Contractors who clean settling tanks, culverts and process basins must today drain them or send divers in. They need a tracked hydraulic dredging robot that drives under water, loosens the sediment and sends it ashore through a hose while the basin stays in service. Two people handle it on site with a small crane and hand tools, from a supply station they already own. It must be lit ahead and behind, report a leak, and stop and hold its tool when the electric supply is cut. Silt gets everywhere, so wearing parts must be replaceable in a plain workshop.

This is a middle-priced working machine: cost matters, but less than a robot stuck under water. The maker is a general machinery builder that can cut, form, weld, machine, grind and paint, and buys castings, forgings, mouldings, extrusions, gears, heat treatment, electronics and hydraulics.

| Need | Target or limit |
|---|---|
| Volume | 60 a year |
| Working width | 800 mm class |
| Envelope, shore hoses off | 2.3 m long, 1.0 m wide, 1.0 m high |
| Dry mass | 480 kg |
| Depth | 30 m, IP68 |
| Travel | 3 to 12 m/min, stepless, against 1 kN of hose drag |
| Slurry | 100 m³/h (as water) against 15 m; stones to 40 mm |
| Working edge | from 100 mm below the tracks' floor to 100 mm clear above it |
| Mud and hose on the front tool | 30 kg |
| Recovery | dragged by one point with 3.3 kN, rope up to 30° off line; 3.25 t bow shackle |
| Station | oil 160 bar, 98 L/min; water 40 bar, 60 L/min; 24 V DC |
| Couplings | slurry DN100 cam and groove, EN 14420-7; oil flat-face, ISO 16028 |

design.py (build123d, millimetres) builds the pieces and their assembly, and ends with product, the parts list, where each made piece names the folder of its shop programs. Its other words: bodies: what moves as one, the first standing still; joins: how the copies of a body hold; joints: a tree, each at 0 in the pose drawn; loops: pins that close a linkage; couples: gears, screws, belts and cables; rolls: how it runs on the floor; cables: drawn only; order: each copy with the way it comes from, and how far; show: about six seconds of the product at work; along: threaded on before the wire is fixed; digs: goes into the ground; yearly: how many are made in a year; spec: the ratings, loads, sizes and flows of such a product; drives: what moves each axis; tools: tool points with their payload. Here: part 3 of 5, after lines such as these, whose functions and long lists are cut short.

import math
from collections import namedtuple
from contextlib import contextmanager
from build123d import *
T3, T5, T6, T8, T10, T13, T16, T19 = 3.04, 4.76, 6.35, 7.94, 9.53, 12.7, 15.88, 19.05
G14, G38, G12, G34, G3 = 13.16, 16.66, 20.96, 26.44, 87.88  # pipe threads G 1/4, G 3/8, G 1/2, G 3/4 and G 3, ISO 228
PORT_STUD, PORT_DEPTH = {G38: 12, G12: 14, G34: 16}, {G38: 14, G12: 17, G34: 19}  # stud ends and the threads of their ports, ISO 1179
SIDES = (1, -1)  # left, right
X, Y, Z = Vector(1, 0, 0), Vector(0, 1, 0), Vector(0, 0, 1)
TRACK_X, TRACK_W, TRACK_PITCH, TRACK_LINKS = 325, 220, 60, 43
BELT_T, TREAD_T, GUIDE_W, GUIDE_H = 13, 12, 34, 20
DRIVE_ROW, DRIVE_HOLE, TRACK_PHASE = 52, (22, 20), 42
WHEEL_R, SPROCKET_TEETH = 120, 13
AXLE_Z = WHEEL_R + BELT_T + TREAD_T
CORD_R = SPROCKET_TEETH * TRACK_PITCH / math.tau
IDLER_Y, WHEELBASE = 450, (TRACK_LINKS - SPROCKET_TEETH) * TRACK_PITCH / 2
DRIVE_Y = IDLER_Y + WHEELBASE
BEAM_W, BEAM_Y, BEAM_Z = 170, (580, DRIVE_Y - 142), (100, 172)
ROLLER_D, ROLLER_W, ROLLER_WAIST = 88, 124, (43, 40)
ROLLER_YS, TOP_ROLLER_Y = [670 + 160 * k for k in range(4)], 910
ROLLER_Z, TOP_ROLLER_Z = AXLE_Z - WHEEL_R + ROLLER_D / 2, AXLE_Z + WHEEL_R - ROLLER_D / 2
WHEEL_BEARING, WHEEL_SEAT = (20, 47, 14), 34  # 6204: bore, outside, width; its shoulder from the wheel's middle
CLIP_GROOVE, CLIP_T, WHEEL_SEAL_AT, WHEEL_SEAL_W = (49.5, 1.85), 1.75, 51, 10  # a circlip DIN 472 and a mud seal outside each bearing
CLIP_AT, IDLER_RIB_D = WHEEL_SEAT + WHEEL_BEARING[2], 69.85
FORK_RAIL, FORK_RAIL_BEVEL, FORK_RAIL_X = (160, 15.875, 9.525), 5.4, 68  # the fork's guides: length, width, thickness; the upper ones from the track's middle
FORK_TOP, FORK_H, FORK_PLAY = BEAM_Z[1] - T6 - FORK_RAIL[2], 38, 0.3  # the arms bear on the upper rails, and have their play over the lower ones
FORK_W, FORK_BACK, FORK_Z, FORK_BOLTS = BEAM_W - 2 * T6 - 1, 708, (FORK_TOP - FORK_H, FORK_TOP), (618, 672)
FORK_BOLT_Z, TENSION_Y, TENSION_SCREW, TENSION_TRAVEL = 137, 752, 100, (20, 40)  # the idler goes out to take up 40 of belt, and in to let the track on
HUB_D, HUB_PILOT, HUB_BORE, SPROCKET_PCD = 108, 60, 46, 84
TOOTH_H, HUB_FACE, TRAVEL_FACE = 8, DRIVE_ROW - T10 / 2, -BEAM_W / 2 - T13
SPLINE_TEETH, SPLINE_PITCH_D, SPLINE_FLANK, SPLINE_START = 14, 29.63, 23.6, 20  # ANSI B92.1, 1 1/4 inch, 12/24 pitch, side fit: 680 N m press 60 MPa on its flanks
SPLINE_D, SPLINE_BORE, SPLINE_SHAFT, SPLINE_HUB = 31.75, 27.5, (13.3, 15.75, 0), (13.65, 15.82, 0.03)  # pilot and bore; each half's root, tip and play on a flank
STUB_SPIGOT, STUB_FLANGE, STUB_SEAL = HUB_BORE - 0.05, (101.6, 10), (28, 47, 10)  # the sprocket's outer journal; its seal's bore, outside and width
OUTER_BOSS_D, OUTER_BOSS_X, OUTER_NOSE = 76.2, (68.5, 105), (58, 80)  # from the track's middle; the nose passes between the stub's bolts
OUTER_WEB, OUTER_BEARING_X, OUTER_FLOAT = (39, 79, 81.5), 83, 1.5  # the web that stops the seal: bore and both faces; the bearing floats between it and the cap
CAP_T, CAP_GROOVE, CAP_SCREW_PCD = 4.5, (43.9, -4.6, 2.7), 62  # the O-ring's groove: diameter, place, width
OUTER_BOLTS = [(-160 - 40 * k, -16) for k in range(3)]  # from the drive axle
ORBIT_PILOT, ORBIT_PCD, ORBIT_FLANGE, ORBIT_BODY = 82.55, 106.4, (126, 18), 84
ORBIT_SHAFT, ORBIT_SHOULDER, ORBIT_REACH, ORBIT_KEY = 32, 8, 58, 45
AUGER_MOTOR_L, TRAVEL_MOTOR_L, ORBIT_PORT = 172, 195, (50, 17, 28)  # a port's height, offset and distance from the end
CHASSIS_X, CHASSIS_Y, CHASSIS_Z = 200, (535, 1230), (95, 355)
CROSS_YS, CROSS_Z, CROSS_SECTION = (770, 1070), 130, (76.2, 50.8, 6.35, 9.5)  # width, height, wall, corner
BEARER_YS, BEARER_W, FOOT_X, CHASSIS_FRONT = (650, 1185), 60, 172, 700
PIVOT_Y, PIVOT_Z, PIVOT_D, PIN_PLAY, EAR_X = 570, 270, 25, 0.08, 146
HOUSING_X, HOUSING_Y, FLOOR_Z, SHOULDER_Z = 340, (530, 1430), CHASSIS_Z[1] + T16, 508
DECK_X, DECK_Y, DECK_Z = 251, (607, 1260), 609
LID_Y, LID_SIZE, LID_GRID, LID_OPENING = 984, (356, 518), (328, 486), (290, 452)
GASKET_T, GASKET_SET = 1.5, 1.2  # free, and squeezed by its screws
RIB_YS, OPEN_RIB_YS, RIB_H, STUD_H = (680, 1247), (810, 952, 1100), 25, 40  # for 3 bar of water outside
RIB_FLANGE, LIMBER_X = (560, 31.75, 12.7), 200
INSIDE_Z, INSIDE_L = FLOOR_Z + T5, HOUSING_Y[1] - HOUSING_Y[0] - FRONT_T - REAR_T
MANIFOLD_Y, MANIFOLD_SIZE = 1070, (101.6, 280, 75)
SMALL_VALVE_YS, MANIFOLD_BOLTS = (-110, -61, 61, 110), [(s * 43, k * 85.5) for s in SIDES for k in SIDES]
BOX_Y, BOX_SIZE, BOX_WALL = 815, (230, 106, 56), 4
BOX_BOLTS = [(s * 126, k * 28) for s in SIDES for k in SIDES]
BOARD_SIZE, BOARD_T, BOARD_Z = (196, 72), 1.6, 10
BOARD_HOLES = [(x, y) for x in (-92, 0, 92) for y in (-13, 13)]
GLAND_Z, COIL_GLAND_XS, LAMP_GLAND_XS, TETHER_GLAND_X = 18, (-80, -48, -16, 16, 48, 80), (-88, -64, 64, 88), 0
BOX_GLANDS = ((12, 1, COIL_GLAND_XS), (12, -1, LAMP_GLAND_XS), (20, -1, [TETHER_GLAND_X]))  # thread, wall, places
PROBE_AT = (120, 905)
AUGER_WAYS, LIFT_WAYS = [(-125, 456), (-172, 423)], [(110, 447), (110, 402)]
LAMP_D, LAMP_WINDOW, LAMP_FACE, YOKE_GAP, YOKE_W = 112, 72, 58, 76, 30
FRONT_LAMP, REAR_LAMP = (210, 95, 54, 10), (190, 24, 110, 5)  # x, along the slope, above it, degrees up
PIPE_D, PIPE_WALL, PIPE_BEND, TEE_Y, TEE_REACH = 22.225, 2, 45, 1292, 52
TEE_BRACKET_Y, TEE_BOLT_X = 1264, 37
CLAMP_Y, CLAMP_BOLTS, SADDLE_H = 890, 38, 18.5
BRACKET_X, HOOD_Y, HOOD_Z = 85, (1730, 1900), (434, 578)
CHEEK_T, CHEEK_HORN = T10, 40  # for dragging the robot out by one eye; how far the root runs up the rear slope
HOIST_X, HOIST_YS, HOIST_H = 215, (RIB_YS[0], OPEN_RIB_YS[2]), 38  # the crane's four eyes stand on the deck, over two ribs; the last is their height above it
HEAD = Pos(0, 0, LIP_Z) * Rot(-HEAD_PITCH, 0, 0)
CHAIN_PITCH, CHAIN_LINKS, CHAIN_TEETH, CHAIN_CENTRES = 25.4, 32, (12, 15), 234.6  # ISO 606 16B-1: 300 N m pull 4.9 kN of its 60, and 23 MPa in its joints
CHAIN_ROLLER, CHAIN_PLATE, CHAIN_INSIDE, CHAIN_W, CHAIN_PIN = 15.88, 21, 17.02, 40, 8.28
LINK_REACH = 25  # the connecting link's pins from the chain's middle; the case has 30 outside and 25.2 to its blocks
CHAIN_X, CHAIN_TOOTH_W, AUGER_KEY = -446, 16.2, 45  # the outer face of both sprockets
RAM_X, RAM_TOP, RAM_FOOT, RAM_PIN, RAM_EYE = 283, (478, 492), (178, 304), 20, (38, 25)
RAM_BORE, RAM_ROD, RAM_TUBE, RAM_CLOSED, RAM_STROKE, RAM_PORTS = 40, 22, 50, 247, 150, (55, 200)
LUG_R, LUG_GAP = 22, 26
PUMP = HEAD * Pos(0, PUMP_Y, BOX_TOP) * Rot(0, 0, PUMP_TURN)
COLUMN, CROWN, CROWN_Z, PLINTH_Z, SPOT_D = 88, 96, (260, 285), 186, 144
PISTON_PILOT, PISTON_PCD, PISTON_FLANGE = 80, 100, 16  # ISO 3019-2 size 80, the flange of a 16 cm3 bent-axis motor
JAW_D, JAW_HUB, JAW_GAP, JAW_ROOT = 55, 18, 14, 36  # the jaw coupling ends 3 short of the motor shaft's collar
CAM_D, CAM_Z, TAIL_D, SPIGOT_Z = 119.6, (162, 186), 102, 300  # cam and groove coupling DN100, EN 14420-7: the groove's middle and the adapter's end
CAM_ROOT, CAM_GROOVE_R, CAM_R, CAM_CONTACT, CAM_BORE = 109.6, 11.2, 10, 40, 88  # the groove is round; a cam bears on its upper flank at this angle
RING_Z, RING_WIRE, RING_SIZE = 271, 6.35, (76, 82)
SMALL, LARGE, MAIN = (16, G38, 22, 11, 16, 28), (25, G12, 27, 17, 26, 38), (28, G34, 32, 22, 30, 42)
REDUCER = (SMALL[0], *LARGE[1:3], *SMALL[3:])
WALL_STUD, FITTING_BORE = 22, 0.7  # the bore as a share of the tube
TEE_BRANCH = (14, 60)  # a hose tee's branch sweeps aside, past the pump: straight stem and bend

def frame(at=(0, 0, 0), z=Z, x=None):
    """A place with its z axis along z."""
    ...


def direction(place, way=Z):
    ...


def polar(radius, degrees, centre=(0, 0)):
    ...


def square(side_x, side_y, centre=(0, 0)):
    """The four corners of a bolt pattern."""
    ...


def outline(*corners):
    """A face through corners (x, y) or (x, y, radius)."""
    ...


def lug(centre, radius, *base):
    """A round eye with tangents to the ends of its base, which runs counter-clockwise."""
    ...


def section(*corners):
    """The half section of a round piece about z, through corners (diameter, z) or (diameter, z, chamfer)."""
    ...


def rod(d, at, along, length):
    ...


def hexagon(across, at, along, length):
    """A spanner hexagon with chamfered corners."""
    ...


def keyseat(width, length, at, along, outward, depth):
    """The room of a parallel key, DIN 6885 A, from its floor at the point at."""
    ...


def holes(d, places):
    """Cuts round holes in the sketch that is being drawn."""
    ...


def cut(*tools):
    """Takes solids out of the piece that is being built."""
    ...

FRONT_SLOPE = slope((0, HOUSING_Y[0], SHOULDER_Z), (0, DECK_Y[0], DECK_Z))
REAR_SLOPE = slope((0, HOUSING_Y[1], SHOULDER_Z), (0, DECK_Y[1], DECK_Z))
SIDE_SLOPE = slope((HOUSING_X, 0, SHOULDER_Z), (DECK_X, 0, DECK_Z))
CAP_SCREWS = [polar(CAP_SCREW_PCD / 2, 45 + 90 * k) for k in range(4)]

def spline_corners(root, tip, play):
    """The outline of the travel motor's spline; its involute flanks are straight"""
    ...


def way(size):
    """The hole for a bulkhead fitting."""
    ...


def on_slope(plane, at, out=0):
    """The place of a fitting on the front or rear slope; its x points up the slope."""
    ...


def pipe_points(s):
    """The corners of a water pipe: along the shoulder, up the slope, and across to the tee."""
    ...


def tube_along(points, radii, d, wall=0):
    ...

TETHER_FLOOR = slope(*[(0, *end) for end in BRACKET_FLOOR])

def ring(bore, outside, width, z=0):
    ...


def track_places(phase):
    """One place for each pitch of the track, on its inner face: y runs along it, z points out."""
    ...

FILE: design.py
def make_track():
    half, middle = TRACK_W / 2, (IDLER_Y + WHEELBASE / 2, AXLE_Z)
    with BuildPart() as pitch:  # the groove between two treads
        with BuildSketch(Plane.XY.offset(BELT_T)):
            edge = [(26, 20), (26, 9), (80, 9), (80, 15), (half + 1, 15), (half + 1, -8), (26, -8), (26, -14)]
            add(outline(*edge, *[(-x, y) for x, y in edge[::-1]]))
        extrude(amount=TREAD_T + 3)
    with BuildPart() as track:
        with BuildSketch(Plane.YZ):
            with Locations(middle):
                SlotCenterToCenter(WHEELBASE, 2 * AXLE_Z)
                SlotCenterToCenter(WHEELBASE, 2 * WHEEL_R, mode=Mode.SUBTRACT)
        extrude(amount=half, both=True)
        with BuildSketch(Plane.YZ):  # the centre seam
            with Locations(middle):
                SlotCenterToCenter(WHEELBASE, 2 * AXLE_Z + 2)
                SlotCenterToCenter(WHEELBASE, 2 * (AXLE_Z - TREAD_T + 4), mode=Mode.SUBTRACT)
        extrude(amount=2.5, both=True, mode=Mode.SUBTRACT)
        with Locations(*track_places(TRACK_PHASE + 21)):
            add(pitch.part, mode=Mode.SUBTRACT)
        with Locations(*[at * Pos(s * DRIVE_ROW, 0, 12) for at in track_places(TRACK_PHASE) for s in SIDES]):
            Box(*DRIVE_HOLE, 34, mode=Mode.SUBTRACT)
        with Locations(*[at * Pos(0, 0, 1 - GUIDE_H / 2) for at in track_places(TRACK_PHASE + TRACK_PITCH / 2)]):  # guide lugs
            Box(GUIDE_W, 22, GUIDE_H + 2)
    return track.part


def orbital_motor(length):
    """The shaft points along z from the flange's face; the ports face x."""
    flange, t = ORBIT_FLANGE
    with BuildPart() as motor:
        revolve(section((0, -t), (flange, -t, 2), (flange, 0), (ORBIT_PILOT, 0), (ORBIT_PILOT, 6, 0.5), (0, 6)), Axis.Z)
        for start, end, side, corner in ((t, length - 96, ORBIT_BODY - 2, 22), (length - 96, length - 66, ORBIT_BODY, 16), (length - 66, length - 64, ORBIT_BODY - 4, 16), (length - 64, length - 4, ORBIT_BODY + 2, 9)):
            with BuildSketch(Plane.XY.offset(-start)):  # bearing housing, gear set, joint and valve housing
                RectangleRounded(side, side, corner)
            extrude(amount=start - end)
        with BuildSketch(Plane.YZ):  # the port pad
            with Locations((0, ORBIT_PORT[2] + 3 - length)):
                RectangleRounded(70, 48, 6)
        extrude(amount=ORBIT_PORT[0])
        add([hexagon(13, (*p, 4 - length), -Z, 4) for p in square(60, 60)] + [rod(50, (0, 0, 4 - length), -Z, 2)])
        add([rod(5, (x, s * (ORBIT_BODY / 2 + 0.5), 64 - length), -Z, 58) for x in (-22, 22) for s in SIDES])  # cast ribs along the valve housing
        cut(*[rod(13, (*polar(ORBIT_PCD / 2, 90 * k), -t), Z, t) for k in range(4)], rod(35.1, (0, 0, -60), Z, 70))
        cut(*[rod(G38, (ORBIT_PORT[0], s * ORBIT_PORT[1], ORBIT_PORT[2] - length), -X, PORT_DEPTH[G38]) for s in SIDES])
    return motor.part


def make_orbital_shaft():
    with BuildPart() as shaft:
        revolve(section((0, -59.9), (35, -59.9), (35, ORBIT_SHOULDER), (ORBIT_SHAFT, ORBIT_SHOULDER), (ORBIT_SHAFT, ORBIT_REACH, 1), (0, ORBIT_REACH)), Axis.Z)
        add(keyseat(10, ORBIT_KEY, (11, 0, (ORBIT_SHOULDER + ORBIT_REACH) / 2), Z, X, 8))
        cut(rod(8, (0, 0, ORBIT_REACH), -Z, 20))
    return shaft.part


def make_splined_shaft():
    with BuildPart() as shaft:
        revolve(section((0, -59.9), (35, -59.9), (35, ORBIT_SHOULDER), (SPLINE_D - 0.05, ORBIT_SHOULDER), (SPLINE_D - 0.05, SPLINE_START, 0.5), (0, SPLINE_START)), Axis.Z)
        with BuildSketch(Plane.XY.offset(SPLINE_START - 1)):
            add(outline(*spline_corners(*SPLINE_SHAFT)))
        extrude(amount=ORBIT_REACH - SPLINE_START + 1)
        cut(rod(8, (0, 0, ORBIT_REACH), -Z, 20))
    return shaft.part


def make_ram_barrel():
    """The rear pin lies along y at the origin, the rod points along x, the ports face z."""
    front = RAM_CLOSED - 25
    with BuildPart() as barrel:
        add(frame(z=X) * Solid.revolve(section((0, 24), (RAM_TUBE, 24, 3), (RAM_TUBE, front - 14), (RAM_TUBE + 3, front - 14), (RAM_TUBE + 3, front, 2), (0, front)), 360, Axis.Z))
        with BuildSketch(Plane.XZ):
            add(lug((0, 0), RAM_EYE[0] / 2, (26, -16), (26, 16)))
            holes(RAM_PIN, [(0, 0)])
        extrude(amount=RAM_EYE[1] / 2, both=True)
        add([rod(24, (x, 0, 0), Z, 34) for x in RAM_PORTS])
        cut(rod(RAM_BORE, (32, 0, 0), X, RAM_STROKE + 20), rod(RAM_ROD + 0.1, (40, 0, 0), X, front), *[rod(G14, (x, 0, 34), -Z, 12) for x in RAM_PORTS])
    return barrel.part


def make_ram_rod():
    with BuildPart() as piston:
        add([rod(RAM_BORE - 0.1, (32, 0, 0), X, 20), rod(RAM_ROD, (32, 0, 0), X, RAM_CLOSED - 45), rod(RAM_EYE[0], (RAM_CLOSED, -RAM_EYE[1] / 2, 0), Y, RAM_EYE[1])])
        cut(rod(RAM_PIN, (RAM_CLOSED, -20, 0), Y, 40))
    return piston.part


def bearing_unit(unit):
    with BuildPart() as housing:
        with BuildSketch():
            RectangleRounded(unit.side, unit.side, 12.5)
            holes(unit.hole, square(unit.bolts, unit.bolts))
        extrude(amount=unit.flange)
        revolve(section((0, unit.flange), (unit.boss, unit.flange), (unit.boss - 6, unit.height, 2), (0, unit.height)), Axis.Z)
        seal, rim = unit.height - 3.5, unit.boss - 22
        revolve(section((0, 0), (unit.boss - 4, 0), (unit.boss - 4, 8.5), (unit.race + 0.1, 8.5), (unit.race + 0.1, seal), (rim, seal), (rim, unit.height), (0, unit.height)), Axis.Z, mode=Mode.SUBTRACT)
        add([rod(d, (0, 4 - unit.boss / 2, unit.height - 8), -Y, length) for d, length in ((7, 8), (4.4, 12))])  # grease nipple
    return housing.part


UNIT_SCREWS = [Vector(*polar(1, a)) for a in (30, 150)]


def bearing_insert(unit):
    with BuildPart() as insert:
        revolve(section((unit.bore, unit.ring[0], 0.5), (unit.race, unit.ring[0]), (unit.race, unit.ring[1]), (unit.bore, unit.ring[1], 0.5)), Axis.Z)
        cut(*[rod(unit.screw, (0, 0, unit.screw_z), way, unit.race) for way in UNIT_SCREWS])
    return insert.part


def chain_pins():
    """The rollers of the closed chain: the motor's sprocket is at the origin, the auger's on x."""
    r1, r2 = [CHAIN_PITCH / 2 / math.sin(math.pi / n) for n in CHAIN_TEETH]
    a = math.asin((r1 - r2) / CHAIN_CENTRES)
    run, wrap, lean = CHAIN_CENTRES * math.cos(a) / CHAIN_PITCH, CHAIN_TEETH[1] * (0.5 - a / math.pi), math.degrees(a)
    pins = []
    for s in range(CHAIN_LINKS):
        if s < run:
            pins.append(polar(s * CHAIN_PITCH, -lean, polar(r1, 90 - lean)))
        elif s < run + wrap:
            pins.append(polar(r2, 90 - lean - (s - run) * 360 / CHAIN_TEETH[1], (CHAIN_CENTRES, 0)))
        elif s < 2 * run + wrap:
            pins.append(polar((s - run - wrap) * CHAIN_PITCH, 180 + lean, polar(r2, lean - 90, (CHAIN_CENTRES, 0))))
        else:
            pins.append(polar(r1, lean - 90 - (s - 2 * run - wrap) * 360 / CHAIN_TEETH[0]))
    return pins


def make_chain():
    pins = chain_pins()
    with BuildPart() as chain:
        with BuildSketch(Plane.XY.offset(CHAIN_INSIDE / 2), Plane.XY.offset(-CHAIN_W / 2)):
            with Locations(*pins):
                Circle(CHAIN_PLATE / 2)
            with Locations(*[Location(((a[0] + b[0]) / 2, (a[1] + b[1]) / 2), math.degrees(math.atan2(b[1] - a[1], b[0] - a[0]))) for a, b in zip(pins, pins[1:] + pins[:1])]):
                Rectangle(16, 16)
        extrude(amount=(CHAIN_W - CHAIN_INSIDE) / 2)
        add([rod(CHAIN_ROLLER, (*p, -CHAIN_INSIDE / 2), Z, CHAIN_INSIDE) for p in pins])
        add([rod(CHAIN_PIN, (*p, CHAIN_W / 2), Z, LINK_REACH - CHAIN_W / 2) for p in pins[2:4]])  # the connecting link and its clip face the cover
        with BuildSketch(Plane.XY.offset(CHAIN_W / 2)):
            SlotCenterPoint((Vector(*pins[2]) + Vector(*pins[3])) / 2, pins[3], 14)
        extrude(amount=2)
    return chain.part


def chain_sprocket(teeth, hub, bore, keys):
    """The teeth are centred on z = 0, with a gap on x; the hub points along -z."""
    r, t = CHAIN_PITCH / 2 / math.sin(math.pi / teeth), CHAIN_TOOTH_W / 2
    with BuildPart() as sprocket:
        with BuildSketch(Plane.XY.offset(-t)):
            Circle(r + 5.5)
            with PolarLocations(r, teeth):
                add(lug((0, 0), CHAIN_ROLLER / 2 + 0.15, (9, -13.4), (9, 13.4)), mode=Mode.SUBTRACT)
        extrude(amount=2 * t)
        add(rod(57, (0, 0, t - hub), Z, hub - 2 * t))
        with BuildSketch(Plane.XY.offset(t)):
            Circle(bore / 2)
            with PolarLocations(0, keys):
                Rectangle(bore / 2 + 3.3, 10, align=(Align.MIN, Align.CENTER))
        extrude(amount=-hub, mode=Mode.SUBTRACT)
        revolve(section((0, t - hub), (bore + 1.6, t - hub), (0, t - hub + bore / 2 + 0.8)), Axis.Z, mode=Mode.SUBTRACT)
    return sprocket.part


BENT_AXIS = Pos(0, 0, 74) * Rot(0, -25, 0)  # the piston motor's barrel leans 25 degrees from its shaft
PISTON_PORTS = [Pos(-34, 16, 190), Pos(-48, -22, 184), BENT_AXIS * frame((60, -10, 22), X, Z)]  # in and out on the port plate, case drain on the barrel housing


def make_piston_motor():
    with BuildPart() as motor:
        with BuildSketch():
            RectangleRounded(CROWN, CROWN, 12)
            holes(9, [polar(PISTON_PCD / 2, 45 + 90 * k) for k in range(4)])
        extrude(amount=PISTON_FLANGE)
        add([rod(PISTON_PILOT - 0.05, (0, 0, 0), -Z, 8), rod(78, (0, 0, PISTON_FLANGE), Z, 44)])
        with BuildSketch(Plane.XY.offset(60)):
            RectangleRounded(80, 80, 38)
        with BuildSketch(Plane(Pos(0, 0, 74) * Rot(0, -14, 0) * Pos(0, 0, 16))):
            RectangleRounded(84, 82, 30)
        with BuildSketch(Plane(BENT_AXIS * Pos(0, 0, 58))):
            RectangleRounded(86, 84, 18)
        loft()
        with BuildSketch(Plane(BENT_AXIS * Pos(0, 0, 58))):  # the port plate
            RectangleRounded(92, 90, 14)
        extrude(amount=42)
        with Locations(BENT_AXIS):
            add([rod(62, (0, 0, 100), Z, 5), *[rod(13, (*p, 100), Z, 6) for p in square(66, 64)]])
            add([rod(42, (0, 50, 80), -Y, 100), rod(34, (0, -10, 22), X, 60)])
            add([rod(12, (x, s * 39, 12), Z, 48) for x, s in ((14, -1), (14, 1))])  # cast ribs
        add([rod(34, at.position, -Z, 40) for at in PISTON_PORTS[:2]])
        cut(ring(76, 80, 1.2, 52))  # the seam between the bearing neck and the barrel housing
        with BuildSketch(Plane(BENT_AXIS * Pos(0, 0, 86))):  # the seam under the end cover
            Rectangle(96, 94)
            RectangleRounded(90, 88, 13, mode=Mode.SUBTRACT)
            Rectangle(44, 94, mode=Mode.SUBTRACT)
        extrude(amount=1.2, mode=Mode.SUBTRACT)
        cut(rod(30.1, (0, 0, -8), Z, 50), rod(40.1, (0, 0, 10), Z, 32), *[at * rod(G12, (0, 0, 0), -Z, PORT_DEPTH[G12]) for at in PISTON_PORTS], BENT_AXIS * rod(G12, (0, -50, 80), Y, PORT_DEPTH[G12]))
    return motor.part


def make_piston_shaft():
    with BuildPart() as shaft:
        revolve(section((0, -40), (25, -40, 1), (25, -12), (30, -12), (30, 10.05), (40, 10.05), (40, 41.95), (0, 41.95)), Axis.Z)
        add(keyseat(8, 22, (8.5, 0, -26), Z, X, 7))
    return shaft.part


def jaws(count):
    """The jaws of one hub of the coupling, or of both."""
    with BuildSketch(mode=Mode.PRIVATE) as claws:
        with PolarLocations(0, count, 22.5):
            add(outline((0, 0), polar(JAW_D, -11), polar(JAW_D, 11)))
        Circle(JAW_D / 2, mode=Mode.INTERSECT)
        Circle(JAW_ROOT / 2 + 1, mode=Mode.SUBTRACT)
    return claws.sketch


def make_coupling_hub():
    with BuildPart() as hub:
        with BuildSketch():
            Circle(JAW_D / 2)
            Circle(12.5, mode=Mode.SUBTRACT)
            Rectangle(15.8, 8, align=(Align.MIN, Align.CENTER), mode=Mode.SUBTRACT)
        extrude(amount=JAW_HUB)
        cut(rod(6, (0, 0, JAW_HUB / 2), -X, JAW_D))
        extrude(Pos(0, 0, JAW_HUB) * jaws(4), amount=JAW_GAP - 1)
    return hub.part


def make_coupling_spider():
    with BuildPart() as spider:
        with BuildSketch():
            Circle(JAW_D / 2 - 0.5)
            Circle(JAW_ROOT / 2 - 1.5, mode=Mode.SUBTRACT)
            add(jaws(8), mode=Mode.SUBTRACT)
        extrude(amount=JAW_GAP - 2)
    return spider.part


def make_shaft_nut():
    with BuildPart() as part:
        add(ring(30, 45, 7))
        with Locations((0, 0, 3.5)), PolarLocations(22.5, 4):
            Box(4, 5, 7, mode=Mode.SUBTRACT)
    return part.part


def make_seal_head():
    with BuildPart() as head:
        revolve(section((29.92, 0, 0.5), (44, 0), (44, 4), (40, 5), (43, 7), (40, 9), (43, 11), (40, 13), (44, 14), (44, 18), (38, 18), (38, 21), (32, 21), (32, 14), (29.92, 14)), Axis.Z)
    return head.part


def make_ring_eye():
    """The stud points along -z; the ring passes through along x."""
    with BuildPart() as eye:
        add([rod(8, (0, 0, -10), Z, 10), rod(18, (0, 0, 0), Z, 3)])
        with BuildSketch(Plane.YZ):
            add(lug((0, 14), 11, (-7, 3), (7, 3)))
            holes(12, [(0, 14)])
        extrude(amount=3, both=True)
    return eye.part


def make_lifting_ring():
    """A pear-shaped ring that hangs by its narrow end at the origin."""
    width, height = RING_SIZE
    corners = ((0.2, -height), (width / 2 + 14, -height), (0, 13), (-width / 2 - 14, -height), (-0.2, -height))
    return tube_along([Vector(x, 0, z) for x, z in corners], (0, 16, 12, 16, 0), RING_WIRE)


def make_coupler():
    skirt, top = CAM_Z[0] - 18, CAM_Z[1] + 6
    with BuildPart() as coupler:
        revolve(section((CAM_D + 0.6, skirt, 1), (138, skirt, 1), (138, skirt + 8), (133, skirt + 10), (133, top + 4), (126, top + 11), (108, top + 16), (105, top + 22), (105, 250), (TAIL_D - 2, 252), (TAIL_D - 2, SPIGOT_Z - 12), (TAIL_D, SPIGOT_Z - 10), (TAIL_D, SPIGOT_Z, 1),
                        (92, SPIGOT_Z), (92, top), (CAM_D + 0.6, top)), Axis.Z)
        for s in SIDES:  # an ear with a window for each cam lever
            with Locations((s * 72, 0, CAM_Z[0] + 3)):
                Box(18, 26, 40)
            with Locations((s * 72, 0, CAM_Z[0] - 3)):
                Box(30, 13, 36, mode=Mode.SUBTRACT)
        add([rod(6, (s * 70, -13, CAM_Z[0]), Y, 26) for s in SIDES])
        cut(rod(7, (50.5, 0, 222), X, 5), rod(5, (48.5, 0, 257), X, 5))  # two dimples in the tail
    return coupler.part


def make_cam_lever():
    """Its round cam lies off centre on its pin, and draws the adapter up by the groove's upper flank."""
    z = CAM_Z[0]
    cam = polar(CAM_GROOVE_R - CAM_R, 180 - CAM_CONTACT, (CAM_ROOT / 2 + CAM_GROOVE_R, z))
    with BuildPart() as lever:
        with BuildSketch(Plane.XZ):
            with Locations(cam):
                Circle(CAM_R)
            add(outline((66, z - 8), (80, z - 10, 12), (118, z - 32, 4), (124, z - 23, 4), (80, z + 11, 9), (66, z + 9.5)))
            with Locations((67, z)):
                SlotCenterToCenter(6, 6.1, mode=Mode.SUBTRACT)
        extrude(amount=6.4, both=True)
        with Locations(frame((126, 0, z - 32), Y)):
            Torus(11, 1)  # the pull ring
    return lever.part


def make_lamp_body():
    """The light leaves along z; the origin lies between the two pivot bosses; the cable leaves along x."""
    with BuildPart() as body:
        revolve(section((0, -26), (26, -26), (26, -23), (42, -23), (42, -26), (52, -26, 1), (52, -21), (64, -21, 3), (64, 12), (92, 22), (92, 42), (LAMP_D - 4, 42), (LAMP_D - 4, LAMP_FACE - 8), (84, LAMP_FACE - 8), (84, LAMP_FACE - 15.25), (76, LAMP_FACE - 15.25), (76, 30), (0, 30)), Axis.Z)
        add([rod(18, (-YOKE_GAP / 2, 0, 0), X, YOKE_GAP), hexagon(14, (0, 0, -26), -Z, 5), hexagon(15, (42, 0, 32), X, 18)])
        cut(*[rod(6, (s * YOKE_GAP / 2, 0, 0), X * -s, 12) for s in SIDES], rod(6, (60, 0, 32), -X, 10))
    return body.part


def make_lamp_bezel():
    with BuildPart() as bezel:
        revolve(section((LAMP_WINDOW, LAMP_FACE - 8), (LAMP_D, LAMP_FACE - 8), (LAMP_D, LAMP_FACE, 1), (LAMP_WINDOW, LAMP_FACE, 2.5)), Axis.Z)
        cut(*[ring(4.5, 6.5, 1.5, LAMP_FACE - 1.5).moved(Pos(*polar(48, 22.5 + 45 * k))) for k in range(8)], *[rod(2.5, (*polar(48, 22.5 + 45 * k), LAMP_FACE), -Z, 2) for k in range(8)])
    return bezel.part


LEDS = [(0, 0), *[polar(22, 60 * k) for k in range(6)]]


def make_lamp_gasket():
    return ring(76, 84, GASKET_T, LAMP_FACE - 15.25)


def make_lamp_glass():
    return Part([rod(84, (0, 0, LAMP_FACE - 14), Z, 6)])


def make_lamp_mask():
    with BuildPart() as mask:
        with BuildSketch(Plane.XY.offset(32)):
            Circle(38)
            holes(15, LEDS)
        extrude(amount=9)
    return mask.part


def make_lamp_leds():
    with BuildPart() as leds:
        add(rod(76, (0, 0, 30), Z, 2))
        with Locations(*LEDS):
            add(Solid.revolve(section((0, 32), (14.8, 32), (14.8, 41), (11, 42.6), (5, 43.6), (0, 43.8)), 360, Axis.Z))
    return leds.part


def valve(size, coil, bolts, screw_d, coils):
    """A solenoid valve on its ISO 4401 face; the spool lies along x."""
    with BuildPart() as part:
        Box(*size, align=(Align.CENTER, Align.CENTER, Align.MIN))
        for s in coils:
            add([rod(coil, (s * size[0] / 2, 0, coil / 2 + 6), X * s, 1.2 * coil), rod(0.6 * coil, (s * size[0] / 2, 0, coil / 2 + 6), X * s, 1.2 * coil + 14)])
        with Locations((0, 0, size[2] + 12)):  # the connection box
            Box(size[0] + 30, 18, 28)
        add(hexagon(15, (size[0] / 2 + 15, 0, size[2] + 16), X, 14))
        cut(*[rod(screw_d + 0.5, (*p, 0), Z, size[2]) for p in bolts])
    return part.part


SMALL_VALVE, LARGE_VALVE = (70, 46, 52), (90, 68, 70)


def make_terminal_box():
    length, width, height = BOX_SIZE
    with BuildPart() as box:
        with BuildSketch():
            RectangleRounded(length, width, 8)
        extrude(amount=height)
        with BuildSketch():
            RectangleRounded(length + 42, 76, 8)
            holes(6.6, BOX_BOLTS)
        extrude(amount=4)
        with BuildSketch(Plane.XY.offset(BOX_WALL)):
            RectangleRounded(length - 2 * BOX_WALL, width - 2 * BOX_WALL, 4)
            holes(16, square(length - 16, width - 16))
        extrude(amount=height, mode=Mode.SUBTRACT)
        add([rod(7, (*p, BOX_WALL), Z, BOARD_Z - BOX_WALL) for p in BOARD_HOLES])
        cut(*[rod(3, (*p, BOARD_Z), -Z, 7) for p in BOARD_HOLES], *[rod(5, (*p, height), -Z, 12) for p in square(length - 16, width - 16)])
        cut(*[rod(d, (x, s * width / 2, GLAND_Z), Y * -s, BOX_WALL) for d, s, xs in BOX_GLANDS for x in xs])
    return box.part


def make_terminal_lid():
    with BuildPart() as lid:
        with BuildSketch():
            RectangleRounded(*BOX_SIZE[:2], 8)
            holes(5.5, square(BOX_SIZE[0] - 16, BOX_SIZE[1] - 16))
        extrude(amount=6)
    return lid.part


def make_leak_probe():
    with BuildPart() as probe:
        add([rod(6, (0, 0, -10), Z, 10), hexagon(19, (0, 0, 0), Z, 8), rod(14, (0, 0, 8), Z, 18)])
        add([rod(6, (0, 0, 4), X, 24), rod(8, (24, 0, 8), -Z, STUD_H + 6), rod(19, (24, 0, 4 - STUD_H), Z, 14)])  # oil or water on the floor lifts the float on its reed switch
    return probe.part

TEE_FOOT = TEE_BRACKET_Y + T5 - TEE_Y


def make_water_tee():
    with BuildPart() as tee:
        add([rod(28, (-TEE_REACH, 0, 0), X, 2 * TEE_REACH), rod(26, (0, 0, 0), Y, 22), rod(G12, (0, 0, 0), Y, 36), *[hexagon(30, (s * (TEE_REACH - 2), 0, 0), X * s, 20) for s in SIDES]])
        add([rod(18, (s * TEE_BOLT_X, TEE_FOOT, 0), Y, -TEE_FOOT) for s in SIDES])
        cut(rod(15, (-TEE_REACH, 0, 0), X, 2 * TEE_REACH), rod(13, (0, 0, 0), Y, 40), *[rod(PIPE_D, (s * TEE_REACH, 0, 0), X * s, 20) for s in SIDES])
        cut(*[rod(8, (s * TEE_BOLT_X, TEE_FOOT, 0), Y, 13.5) for s in SIDES])
    return tee.part


def ferrule(size):
    hose, length = size[0], size[5]
    return Solid.revolve(section((0, 0), (hose + 5, 0, 1.5), (hose + 5, 0.4 * length), (hose + 4, 0.45 * length), (hose + 5, 0.5 * length), (hose + 5, length, 1), (0, length)), 360, Axis.Z)


def neck(size, stem, angle):
    """Where a fitting's tube ends and its ferrule begins. It bends toward x."""
    radius = size[4]
    return Pos(radius, 0, size[2] + stem) * Rot(0, angle, 0) * Pos(-radius, 0, 4)


def mouth(kind):
    """Where the hose leaves a fitting."""
    size, _, stem, angle = kind
    return neck(size, stem, angle) * Pos(0, 0, size[5])


def fitting(kind):
    """A hose end on its adapter. The stud points along -z; a negative stud is the depth of a female thread."""
    size, stud, stem, angle = kind
    _, thread, across, tube, radius, _ = size
    corner = Vector(0, 0, across + stem + radius * math.tan(math.radians(angle) / 2))
    path = ([Vector(0, 0, across - 1), corner, (neck(size, stem, angle) * Pos(0, 0, 1)).position], (0, radius, 0))
    path = path if angle else (path[0][::2], (0, 0))
    with BuildPart() as part:
        add([hexagon(across, (0, 0, 0), Z, 0.3 * across), rod(0.9 * across, (0, 0, 0), Z, across), hexagon(across, (0, 0, 0.4 * across), Z, 0.6 * across)])
        add([tube_along(*path, tube), neck(size, stem, angle) * ferrule(size)])
        if stud > 0:
            add(rod(thread, (0, 0, 0), -Z, stud))
        else:
            cut(rod(thread, (0, 0, 0), Z, -stud))
        cut(tube_along(*path, 0.75 * tube), rod(FITTING_BORE * tube, (0, 0, -WALL_STUD), Z, WALL_STUD + across), mouth(kind) * rod(FITTING_BORE * tube, (0, 0, 0), -Z, size[5]))
    return part.part


def banjo(size, thread):
    """A banjo bolt with its eye and ferrule; the hose leaves along x."""
    across, tube, middle = size[2], size[3], size[0] / 2 + 2
    with BuildPart() as part:
        add([rod(thread, (0, 0, -10), Z, 10), rod(across + 3, (0, 0, 0), Z, 2 * middle), hexagon(across, (0, 0, 2 * middle), Z, 9), rod(tube, (0, 0, middle), X, across + 2), frame((across, 0, middle), X) * ferrule(size)])
        cut(rod(0.6 * tube, (0, 0, -10), Z, middle + 16), rod(0.5 * tube, (0, 0, middle), X, across + size[5]))
    return part.part


def banjo_mouth(size):
    return frame((size[2] + size[5], 0, size[0] / 2 + 2), X)


SHORT, DRAIN_HOSE = (*LARGE[:5], 16), 62  # the pump's banjo has a short ferrule; the free length of its stiff hose
PUMP_BANJO = Pos(0, 0, CROWN_Z[1]) * PISTON_PORTS[2] * Rot(0, 0, 20)  # on the pump
DRAIN_LINE_AT = HEAD.inverse() * PUMP * PUMP_BANJO * banjo_mouth(SHORT)
DRAIN_BEND = [(DRAIN_LINE_AT * Pos(0, 0, DRAIN_HOSE + LARGE[5] + reach)).position for reach in (0, 42)] + [Vector(-48, 262, 850)]  # on the head


def make_pump_banjo():
    with BuildPart() as end:
        add(banjo(SHORT, G12))
        cut(banjo_mouth(SHORT) * rod(LARGE[0], (0, 0, 0), -Z, 12))
    return end.part


def make_drain_hose():
    return ring(16, LARGE[0], DRAIN_HOSE + 42, -12)


def make_drain_bend():
    first, corner, last = DRAIN_BEND
    with BuildPart() as bend:
        add([tube_along(DRAIN_BEND, (0, 34, 0), LARGE[3], 3), *[frame(p, p - corner) * Pos(0, 0, -1) * ferrule(LARGE).cut(rod(13, (0, 0, 0), Z, 40)) for p in (first, last)]])
        cut(DRAIN_LINE_AT * rod(LARGE[0], (0, 0, DRAIN_HOSE - 2), Z, 32))
    return bend.part


TEE_MOUTHS = [*[frame(way * (40 + SMALL[5]), way) for way in (X, -X)], neck(SMALL, *TEE_BRANCH) * Pos(0, 0, SMALL[5])]


def make_hose_tee():
    (hose, _, across, tube, radius, length), (stem, angle), end = SMALL, TEE_BRANCH, neck(SMALL, *TEE_BRANCH)
    branch = [Vector(), Z * (across + stem + radius * math.tan(math.radians(angle) / 2)), (end * Pos(0, 0, 1)).position], (0, radius, 0)
    with BuildPart() as tee:
        for way in (X, -X):
            add([rod(19, (0, 0, 0), way, 42), hexagon(across, way * 18, way, 16), frame(way * 40, way) * ferrule(SMALL)])
        add([tube_along(*branch, tube), hexagon(across, Z * 18, Z, 16), end * ferrule(SMALL)])
        cut(rod(hose, (-70, 0, 0), X, 140), tube_along(*branch, 7), end * rod(FITTING_BORE * tube, (0, 0, 0), Z, length))
    return tee.part


def quick_coupling(size):
    """The plug of a flat-face coupling, ISO 16028, on a bulkhead stud."""
    across = size[2] + 3
    with BuildPart() as plug:
        add([rod(size[1], (0, 0, 0), -Z, WALL_STUD), hexagon(across, (0, 0, 0), Z, 22)])
        revolve(section((0, 22), (across - 5, 22), (across - 5, 34), (across - 9, 36), (across - 5, 39), (across - 5, 42), (across - 8, 44), (across - 8, 54, 1), (0, 54)), Axis.Z)
        cut(rod(FITTING_BORE * size[3], (0, 0, -WALL_STUD), Z, 90))
    return plug.part


def make_return_coupling():
    """The socket of a flat-face coupling, ISO 16028, which the pressure hose's socket cannot be put on."""
    with BuildPart() as socket:
        add([rod(G34, (0, 0, 0), -Z, WALL_STUD), hexagon(36, (0, 0, 0), Z, 22)])
        revolve(section((0, 22), (35, 22), (35, 40), (42, 40, 1), (42, 76, 1), (27, 76), (27, 72), (0, 72)), Axis.Z)
        cut(rod(FITTING_BORE * MAIN[3], (0, 0, -WALL_STUD), Z, 100))
    return socket.part


def make_relief_valve():
    """Lets pressure out of the housing; its button bleeds it before the lid is undone"""
    with BuildPart() as relief:
        add([rod(G34, (0, 0, 0), -Z, 16), hexagon(36, (0, 0, 0), Z, 10)])
        revolve(section((0, 10), (34, 10), (34, 36, 2), (6, 36), (6, 41), (16, 41), (16, 45, 1), (0, 45)), Axis.Z)
        cut(rod(19, (0, 0, -16), Z, 26), *[rod(10, (*polar(8, 90 * k), 22), (*polar(1, 90 * k), 0), 10) for k in range(4)])
    return relief.part


def make_relief_nut():
    with BuildPart() as part:
        add(hexagon(36, (0, 0, 0), Z, 8))
        cut(rod(G34, (0, 0, 0), Z, 8))
    return part.part


def make_tether_socket():
    with BuildPart() as socket:
        add([rod(20, (0, 0, 0), -Z, 16), hexagon(27, (0, 0, 0), Z, 8), rod(25, (0, 0, 8), Z, 26)])
        cut(rod(19, (0, 0, 34), -Z, 14), rod(12, (0, 0, -16), Z, 12))
    return socket.part


# size, stud, straight stem, bend
SMALL_END, SMALL_ELBOW, SMALL_BULKHEAD, SMALL_TAIL = (SMALL, PORT_STUD[G38], 0, 0), (SMALL, PORT_STUD[G38], 2, 90), (SMALL, WALL_STUD, 0, 0), (SMALL, T5 - 1 - WALL_STUD, 0, 0)
LARGE_END, LARGE_ELBOW, LARGE_TAIL, DRAIN_TAIL = (LARGE, PORT_STUD[G12], 0, 0), (LARGE, PORT_STUD[G12], 2, 45), (LARGE, T5 - 1 - WALL_STUD, 0, 0), (REDUCER, T5 - 1 - WALL_STUD, 0, 0)
MAIN_ELBOW, MAIN_TAIL, BENT_TAIL = (MAIN, PORT_STUD[G34], 2, 90), (MAIN, T5 - 1 - WALL_STUD, 0, 0), (MAIN, T5 - 1 - WALL_STUD, 2, 45)
RETURN_ELBOW, DRAIN_BULKHEAD = (LARGE, PORT_STUD[G12], 2, 90), (LARGE, WALL_STUD, 2, 45)
PUMP_BULKHEAD, SUPPLY_BULKHEAD = (LARGE, WALL_STUD, 2, 30), (MAIN, WALL_STUD, 46, 30)
WATER_END, WATER_ELBOW, WATER_TAIL = (LARGE, -12, 0, 0), (LARGE, -12, 2, 90), (LARGE, T5 - 1 - WALL_STUD, 2, 90)


# ---------------------------------------------------------------- assembly, in the order in which it is built

COPIES, JOINS, JOINTS, STEPS, MOUTHS = {}, [], [], [[]], {}
ORIGIN = Location()


def last(piece):
    """The latest copy of a piece."""
    return f"{piece}-{len(COPIES[piece])}" if piece in COPIES else piece


def numbers(vector):
    return [round(v, 4) for v in vector]


def movement(way, travel):
    if isinstance(way, list):
        return {"path": [numbers(move) for move in way]}
    return {"in_place": way} if isinstance(way, str) else {"from": numbers(way), "travel": travel}


def put(piece, body, *places, way=None, travel=40, together=False, **joins):
    """Places copies of a piece and joins them. They come from way (a direction, a path, or a function of the place that gives one), or along their own z; together: in one step with what was put last."""
    for k, place in enumerate(places):
        COPIES.setdefault(piece, []).append((body, place))
        for kind, others in joins.items():
            JOINS.extend([last(piece), last(other), kind] for other in ([others] if isinstance(others, str) else others))
        move, steps = movement(direction(place) if way is None else way(place) if callable(way) else way, travel), STEPS[-1]
        if together or k and all(steps[-1].get(key) == value for key, value in move.items()):
            steps[-1]["put"].append(last(piece))
        else:
            steps.append({"put": [last(piece)], **move})


@contextmanager
def aside(name, way, travel=0):
    """What is put inside this block is built on the bench, and then fitted as one."""
    STEPS.append([])
    yield
    steps = STEPS.pop()
    STEPS[-1] += [{"group": name, "steps": steps}, {"put": ["@" + name], **movement(way, travel)}]


def hinge(name, on, place, axis=X, **more):
    JOINTS.append({"name": name, "type": "hinge", "on": on, "moves": name, "at": numbers(place.position), "axis": numbers(axis), **more})


def past(motor, length):
    """The way of a flange screw: in from the side of its motor, then along its hole."""
    def way(screw):
        out = screw.position - motor.position
        return [direction(screw) * length, (out - direction(screw) * out.dot(direction(screw))).normalized() * 40]
    return way


def through_lid(place):
    """The way of a fitting inside the housing: through the lid's opening and a rib's window."""
    free = place * Pos(0, 0, 22 + 35)
    return [direction(place) * 25, Z * (480 - free.position.Z), Y * (LID_Y - free.position.Y), X * -free.position.X, Z * 200]


def hose_end(name, piece, kind, body, place, way=None):
    put(piece, body, place, way=way)
    MOUTHS[name] = (body, place * mouth(kind))


def bulkhead(name, place, outer=("Bulkhead end", SMALL_BULKHEAD), inner=("Bulkhead tail", SMALL_TAIL), turn=0, wall=T5):
    hose_end(name, *outer, "frame", place)
    hose_end(name + " inside", *inner, "frame", place * Pos(0, 0, -wall) * Rot(180, 0, turn), through_lid)


def wall_gland(gland_piece, nut_piece, place, wall):
    put(gland_piece, "frame", place)
    put(nut_piece, "frame", place * Pos(0, 0, -wall) * Rot(180, 0, 0), way=through_lid)


def wheel_set(body, hub, shaft, centre, waist):
    """Bearings, axle, circlips and seals of a roller or an idler; it is filled with oil and plugged in its waist."""
    for s in SIDES:
        seat = frame(centre + X * s * WHEEL_SEAT, X * s)
        if s < 0:
            put(shaft, "frame", frame(centre, X), way=-X, travel=160)
        put("Wheel bearing outer", body, seat, travel=60, press=hub)
        put("Wheel bearing inner", "frame", seat, together=True)
    for s in SIDES:
        put("Wheel circlip", body, frame(centre + X * s * CLIP_AT, X * s))
        put("Wheel seal", body, frame(centre + X * s * WHEEL_SEAL_AT, X * s), press=hub)
    put("Oil plug", body, frame(centre, X) * frame(X * waist / 2, X), travel=100)
    hinge(body, "frame", Pos(centre))


def build_chassis():
    put("Crossmember", "frame", *[Pos(0, y, CROSS_Z) for y in CROSS_YS])
    tubes, sides = ["Crossmember-1", "Crossmember-2"], ["Chassis side-1", "Chassis side-2"]
    for s in SIDES:
        put("Chassis side", "frame", Pos(s * (CHASSIS_X - T8 / 2), 0, 0), way=X * s, travel=60, weld=tubes)
    put("Chassis front", "frame", Pos(0, CHASSIS_FRONT, 0), travel=170, weld=sides)
    put("Pivot ear", "frame", *[Pos(s * (EAR_X - T8 / 2), 0, 0) for s in SIDES], way=-Y, weld="Chassis front")
    put("Bearer", "frame", *[Pos(0, y, CHASSIS_Z[1]) for y in BEARER_YS], weld=sides)
    for s, beam in zip(SIDES, ("Track beam left", "Track beam right")):
        put(beam, "frame", Pos(s * TRACK_X, 0, 0), way=X * s, weld=tubes)
        put("Motor plate", "frame", Pos(s * (TRACK_X + TRAVEL_FACE + T13 / 2), DRIVE_Y, AXLE_Z), way=Y, travel=90, weld=beam)
        rail, (length, width, t) = Pos(s * TRACK_X, BEAM_Y[0] + FORK_RAIL[0] / 2, 0), FORK_RAIL
        put("Fork rail", "frame", *[rail * frame((k * FORK_RAIL_X, 0, FORK_TOP + t / 2), Z, Y * -k) for k in SIDES], way=-Y, travel=length + 10, weld=beam)
        put("Fork rail", "frame", *[rail * frame((k * (BEAM_W / 2 - T6 - t / 2), 0, FORK_Z[0] - FORK_PLAY - width / 2), X * k, Y * -k) for k in SIDES], way=-Y, travel=length + 10, weld=beam)
        put("Tension plate", "frame", Pos(s * TRACK_X, TENSION_Y, 0), way=-Z, travel=130, weld=beam)
        put("Nut bar", "frame", Pos(s * (TRACK_X + BEAM_W / 2 - T6 - T13 / 2), DRIVE_Y, AXLE_Z), way=X * -s, weld=beam)
        put("Roller ear", "frame", *[Pos(s * TRACK_X + k * (BEAM_W - T6) / 2, TOP_ROLLER_Y, 0) for k in SIDES], weld=beam)


def build_running_gear(s, side):
    x, drive = s * TRACK_X, f"{side} track"
    put("Tension nut", "frame", frame((x, TENSION_Y + T19, FORK_BOLT_Z), Y))
    put("Tension screw", "frame", frame((x, FORK_BACK + TENSION_SCREW, FORK_BOLT_Z), Y), travel=TENSION_SCREW + 5)
    with aside(f"{side} idler and fork", -Y, 150):
        centre = Vector(x, IDLER_Y, AXLE_Z)
        put("Idler hub", f"{side} idler", frame(centre, X))
        for k in SIDES:
            put("Idler disc", f"{side} idler", frame(centre + X * k * (GUIDE_W / 2 + 2), X * k), travel=50, weld="Idler hub")
        wheel_set(f"{side} idler", "Idler hub", "Idler axle", centre, IDLER_RIB_D)
        with aside(f"{side} fork", Y, 160):
            put("Fork bridge", "frame", Pos(x, 0, 0))
            for k in SIDES:
                put("Fork arm", "frame", Pos(x + k * (FORK_W - T13) / 2, 0, 0), way=X * k, weld="Fork bridge")
        put("Axle bolt", "frame", *[frame(centre + X * k * FORK_W / 2, X * k) for k in SIDES], travel=27)
    put("Fork washer", "frame", *[frame((x + k * BEAM_W / 2, sum(FORK_BOLTS) / 2, FORK_BOLT_Z), X * k, Y) for k in SIDES], travel=20)
    put("Fork bolt", "frame", *[frame((x + k * (BEAM_W / 2 + T5), y, FORK_BOLT_Z), X * k) for k in SIDES for y in FORK_BOLTS], travel=25.5)
    spots = [(y, ROLLER_Z) for y in ROLLER_YS] + [(TOP_ROLLER_Y, TOP_ROLLER_Z)]
    for n, (y, z) in enumerate(spots, 1):
        with aside(f"{side} roller set {n}", Z if z > AXLE_Z else -Z, 70):
            put("Roller", f"{side} roller {n}", frame((x, y, z), X))
            wheel_set(f"{side} roller {n}", "Roller", "Roller axle", Vector(x, y, z), ROLLER_WAIST[0])
        put("Roller bolt", "frame", *[frame((x + k * BEAM_W / 2, y, z), X * k) for k in SIDES], travel=21)
    tooth = Vector(0, *polar(1, 90 - math.degrees((TRACK_PHASE - WHEELBASE) % TRACK_PITCH / CORD_R)))
    hub, motor = frame((x, DRIVE_Y, AXLE_Z), X * s, tooth), frame((x + s * TRAVEL_FACE, DRIVE_Y, AXLE_Z), X * s, Z)
    put("Travel motor", "frame", motor, way=[X * -s * (ORBIT_REACH + 2), Y * 200])
    put("Travel motor shaft", drive, hub * Pos(0, 0, TRAVEL_FACE), together=True)
    put("Motor bolt", "frame", *[motor * frame((*polar(ORBIT_PCD / 2, 90 * k), -ORBIT_FLANGE[1]), -Z) for k in range(4)], way=past(motor, 60))
    for k in SIDES:
        hose_end(f"{side} motor {k}", "Port elbow", SMALL_ELBOW, "frame", motor * frame((ORBIT_PORT[0], -s * k * ORBIT_PORT[1], ORBIT_PORT[2] - TRAVEL_MOTOR_L), X, Z))
    with aside(f"{side} sprocket set", X * s, 60):
        put("Sprocket hub", drive, hub)
        inner = hub * Rot(180, 0, 0)
        put("Track sprocket", drive, inner * Pos(0, 0, HUB_FACE), travel=50)
        put("Sprocket bolt", drive, *[inner * Pos(*polar(SPROCKET_PCD / 2, 45 + 90 * k), HUB_FACE + T10) for k in range(4)])
    put("Shaft washer", drive, hub * Pos(0, 0, TRAVEL_FACE + ORBIT_REACH + 1), travel=110)
    put("Shaft bolt", drive, hub * Pos(0, 0, TRAVEL_FACE + ORBIT_REACH + 1 + T5), travel=130)
    put("Track sprocket", drive, hub * Pos(0, 0, HUB_FACE), travel=50)
    put("Sprocket stub", drive, hub)
    put("Stub bolt", drive, *[hub * Pos(*polar(SPROCKET_PCD / 2, 45 + 90 * k), HUB_FACE + T10 + STUB_FLANGE[1]) for k in range(4)])
    with aside(f"{side} outer plate", X * s, 60):
        put("Outer plate", "frame", Pos(x + s * (BEAM_W + T10) / 2, DRIVE_Y, AXLE_Z))
        put("Outer boss", "frame", hub, weld="Outer plate")
        put("Stub seal", "frame", hub * frame((0, 0, OUTER_WEB[1]), -Z), press="Outer boss")
    put("Wheel bearing inner", drive, hub * Pos(0, 0, OUTER_BEARING_X), press="Sprocket stub")
    put("Wheel bearing outer", "frame", hub * Pos(0, 0, OUTER_BEARING_X), together=True)  # it floats: the motor's shaft locates the sprocket
    put("Outer plate bolt", "frame", *[frame((x + s * (BEAM_W / 2 + T10), DRIVE_Y + y, AXLE_Z + z), X * s) for y, z in OUTER_BOLTS])
    cap = hub * Pos(0, 0, OUTER_BOSS_X[1])
    with aside(f"{side} bearing cap", X * s, 40):
        put("Bearing cap", "frame", cap)
        put("Cap O-ring", "frame", cap * Pos(0, 0, CAP_GROOVE[1] + CAP_GROOVE[2] / 2), way=X * -s, travel=15)
    put("Cap screw", "frame", *[cap * Pos(*p, CAP_T) for p in CAP_SCREWS])
    put("Oil plug", "frame", cap * Pos(0, 0, CAP_T))
    put("Track", "frame", Pos(x, 0, 0), way="wound")
    hinge(drive, "frame", hub)


MANIFOLD, TERMINALS = Pos(0, MANIFOLD_Y, INSIDE_Z + STUD_H), Pos(0, BOX_Y, INSIDE_Z + STUD_H)
VALVE_NAMES = ("auger", "lift", "left", "right")
LAMPS = [(plane, lamp, s, ahead) for plane, lamp, ahead in ((FRONT_SLOPE, FRONT_LAMP, -1), (REAR_SLOPE, REAR_LAMP, 1)) for s in SIDES]


def yoke_place(plane, lamp, s):
    return frame(on_slope(plane, (s * lamp[0], lamp[1])).position, plane.z_dir, X)


def lamp_place(plane, lamp, s, ahead):
    along, up = polar(1, lamp[3])
    return frame(on_slope(plane, (s * lamp[0], lamp[1]), lamp[2]).position, (0, ahead * along, up), X * -s)


def clamp_place(s):
    start, corner = pipe_points(s)[:2]
    normal = Vector(s * SIDE_SLOPE.z_dir.X, 0, SIDE_SLOPE.z_dir.Z)
    return frame(start + (corner - start) * (CLAMP_Y - start.Y) / (corner.Y - start.Y) - normal * PIPE_D / 2, normal, corner - start)


def weld_housing():
    walls = ["Housing side left", "Housing side right"]
    put("Housing floor", "frame", Pos(0, 0, FLOOR_Z))
    put("Housing rail", "frame", *[Pos(0, 0, FLOOR_Z - T16 / 2) * Rot(0, a, 0) for a in (0, 180)], way=-Z, weld="Housing floor")
    studs = [(x, MANIFOLD_Y + y) for x, y in MANIFOLD_BOLTS] + [(x, BOX_Y + y) for x, y in BOX_BOLTS] + [PROBE_AT]
    put("Floor stud", "frame", *[Pos(*p, INSIDE_Z) for p in studs], weld="Housing floor")
    put("Housing rib", "frame", *[Pos(0, y, 0) for y in RIB_YS], weld="Housing floor")
    put("Open rib", "frame", *[Pos(0, y, 0) for y in OPEN_RIB_YS], weld="Housing floor")
    ribs = [f"{rib}-{n + 1}" for rib in ("Housing rib", "Open rib") for n in range(len(COPIES[rib]))]
    for rib, y in zip(ribs, RIB_YS + OPEN_RIB_YS):
        put("Rib flange", "frame", Pos(0, y + T10 / 2, INSIDE_Z + RIB_H + RIB_FLANGE[2] / 2), way=[Z * 40, Y * 40], weld=rib)
    for s, wall in zip(SIDES, walls):
        put(wall, "frame", ORIGIN, way=X * s, travel=100, weld=["Housing floor", *ribs])
    for way, wall in ((-Y, "Housing front"), (Y, "Housing rear")):
        put(wall, "frame", ORIGIN, way=way, travel=180, weld=["Housing floor", *walls])
    with aside("deck and frame", Z, 40):
        put("Deck", "frame", Pos(0, 0, DECK_Z))
        put("Lid frame", "frame", Pos(0, 0, DECK_Z - T19), way=-Z, weld="Deck")
    JOINS.extend([last("Deck"), last(wall), "weld"] for wall in (*walls, "Housing front", "Housing rear", *ribs))
    JOINS.extend([last("Lid frame"), rib, "weld"] for rib in ribs[len(RIB_YS):])
    put("Housing lug", "frame", *[Pos(s * RAM_X + k * (LUG_GAP + T10) / 2, 0, 0) for s in SIDES for k in SIDES], way=-Y, weld="Housing front")
    put("Bulkhead pad", "frame", Pos(LIFT_WAYS[0][0], HOUSING_Y[0], LIFT_WAYS[0][1]), way=-Y, weld="Housing front")
    put("Tee bracket", "frame", Pos(0, TEE_BRACKET_Y, 0), weld="Housing rear")
    put("Hoisting eye", "frame", *[Pos(s * HOIST_X, y, 0) for y in HOIST_YS for s in SIDES], weld="Deck")
    put("Front yoke", "frame", *[yoke_place(FRONT_SLOPE, FRONT_LAMP, s) for s in SIDES], weld="Housing front")
    for a in (0, 180):
        put("Rear yoke half", "frame", *[yoke_place(REAR_SLOPE, REAR_LAMP, s) * Rot(0, 0, a) for s in SIDES], weld="Housing rear")
    for s, wall in zip(SIDES, walls):
        put("Clamp pad", "frame", clamp_place(s) * Pos(0, 0, -T8), weld=wall)
    cheeks = ["Water inlet cheek", "Tether cheek"]
    for s, cheek in zip(SIDES, cheeks):
        put(cheek, "frame", Pos(s * (BRACKET_X + CHEEK_T / 2), 0, 0), way=Y, weld="Housing rear")
    put("Tether floor", "frame", Location(TETHER_FLOOR), way=-Z, travel=100, weld=[*cheeks, "Housing rear"])
    put("Tether hood", "frame", ORIGIN, way=Y, travel=180, weld=[*cheeks, "Tether floor"])
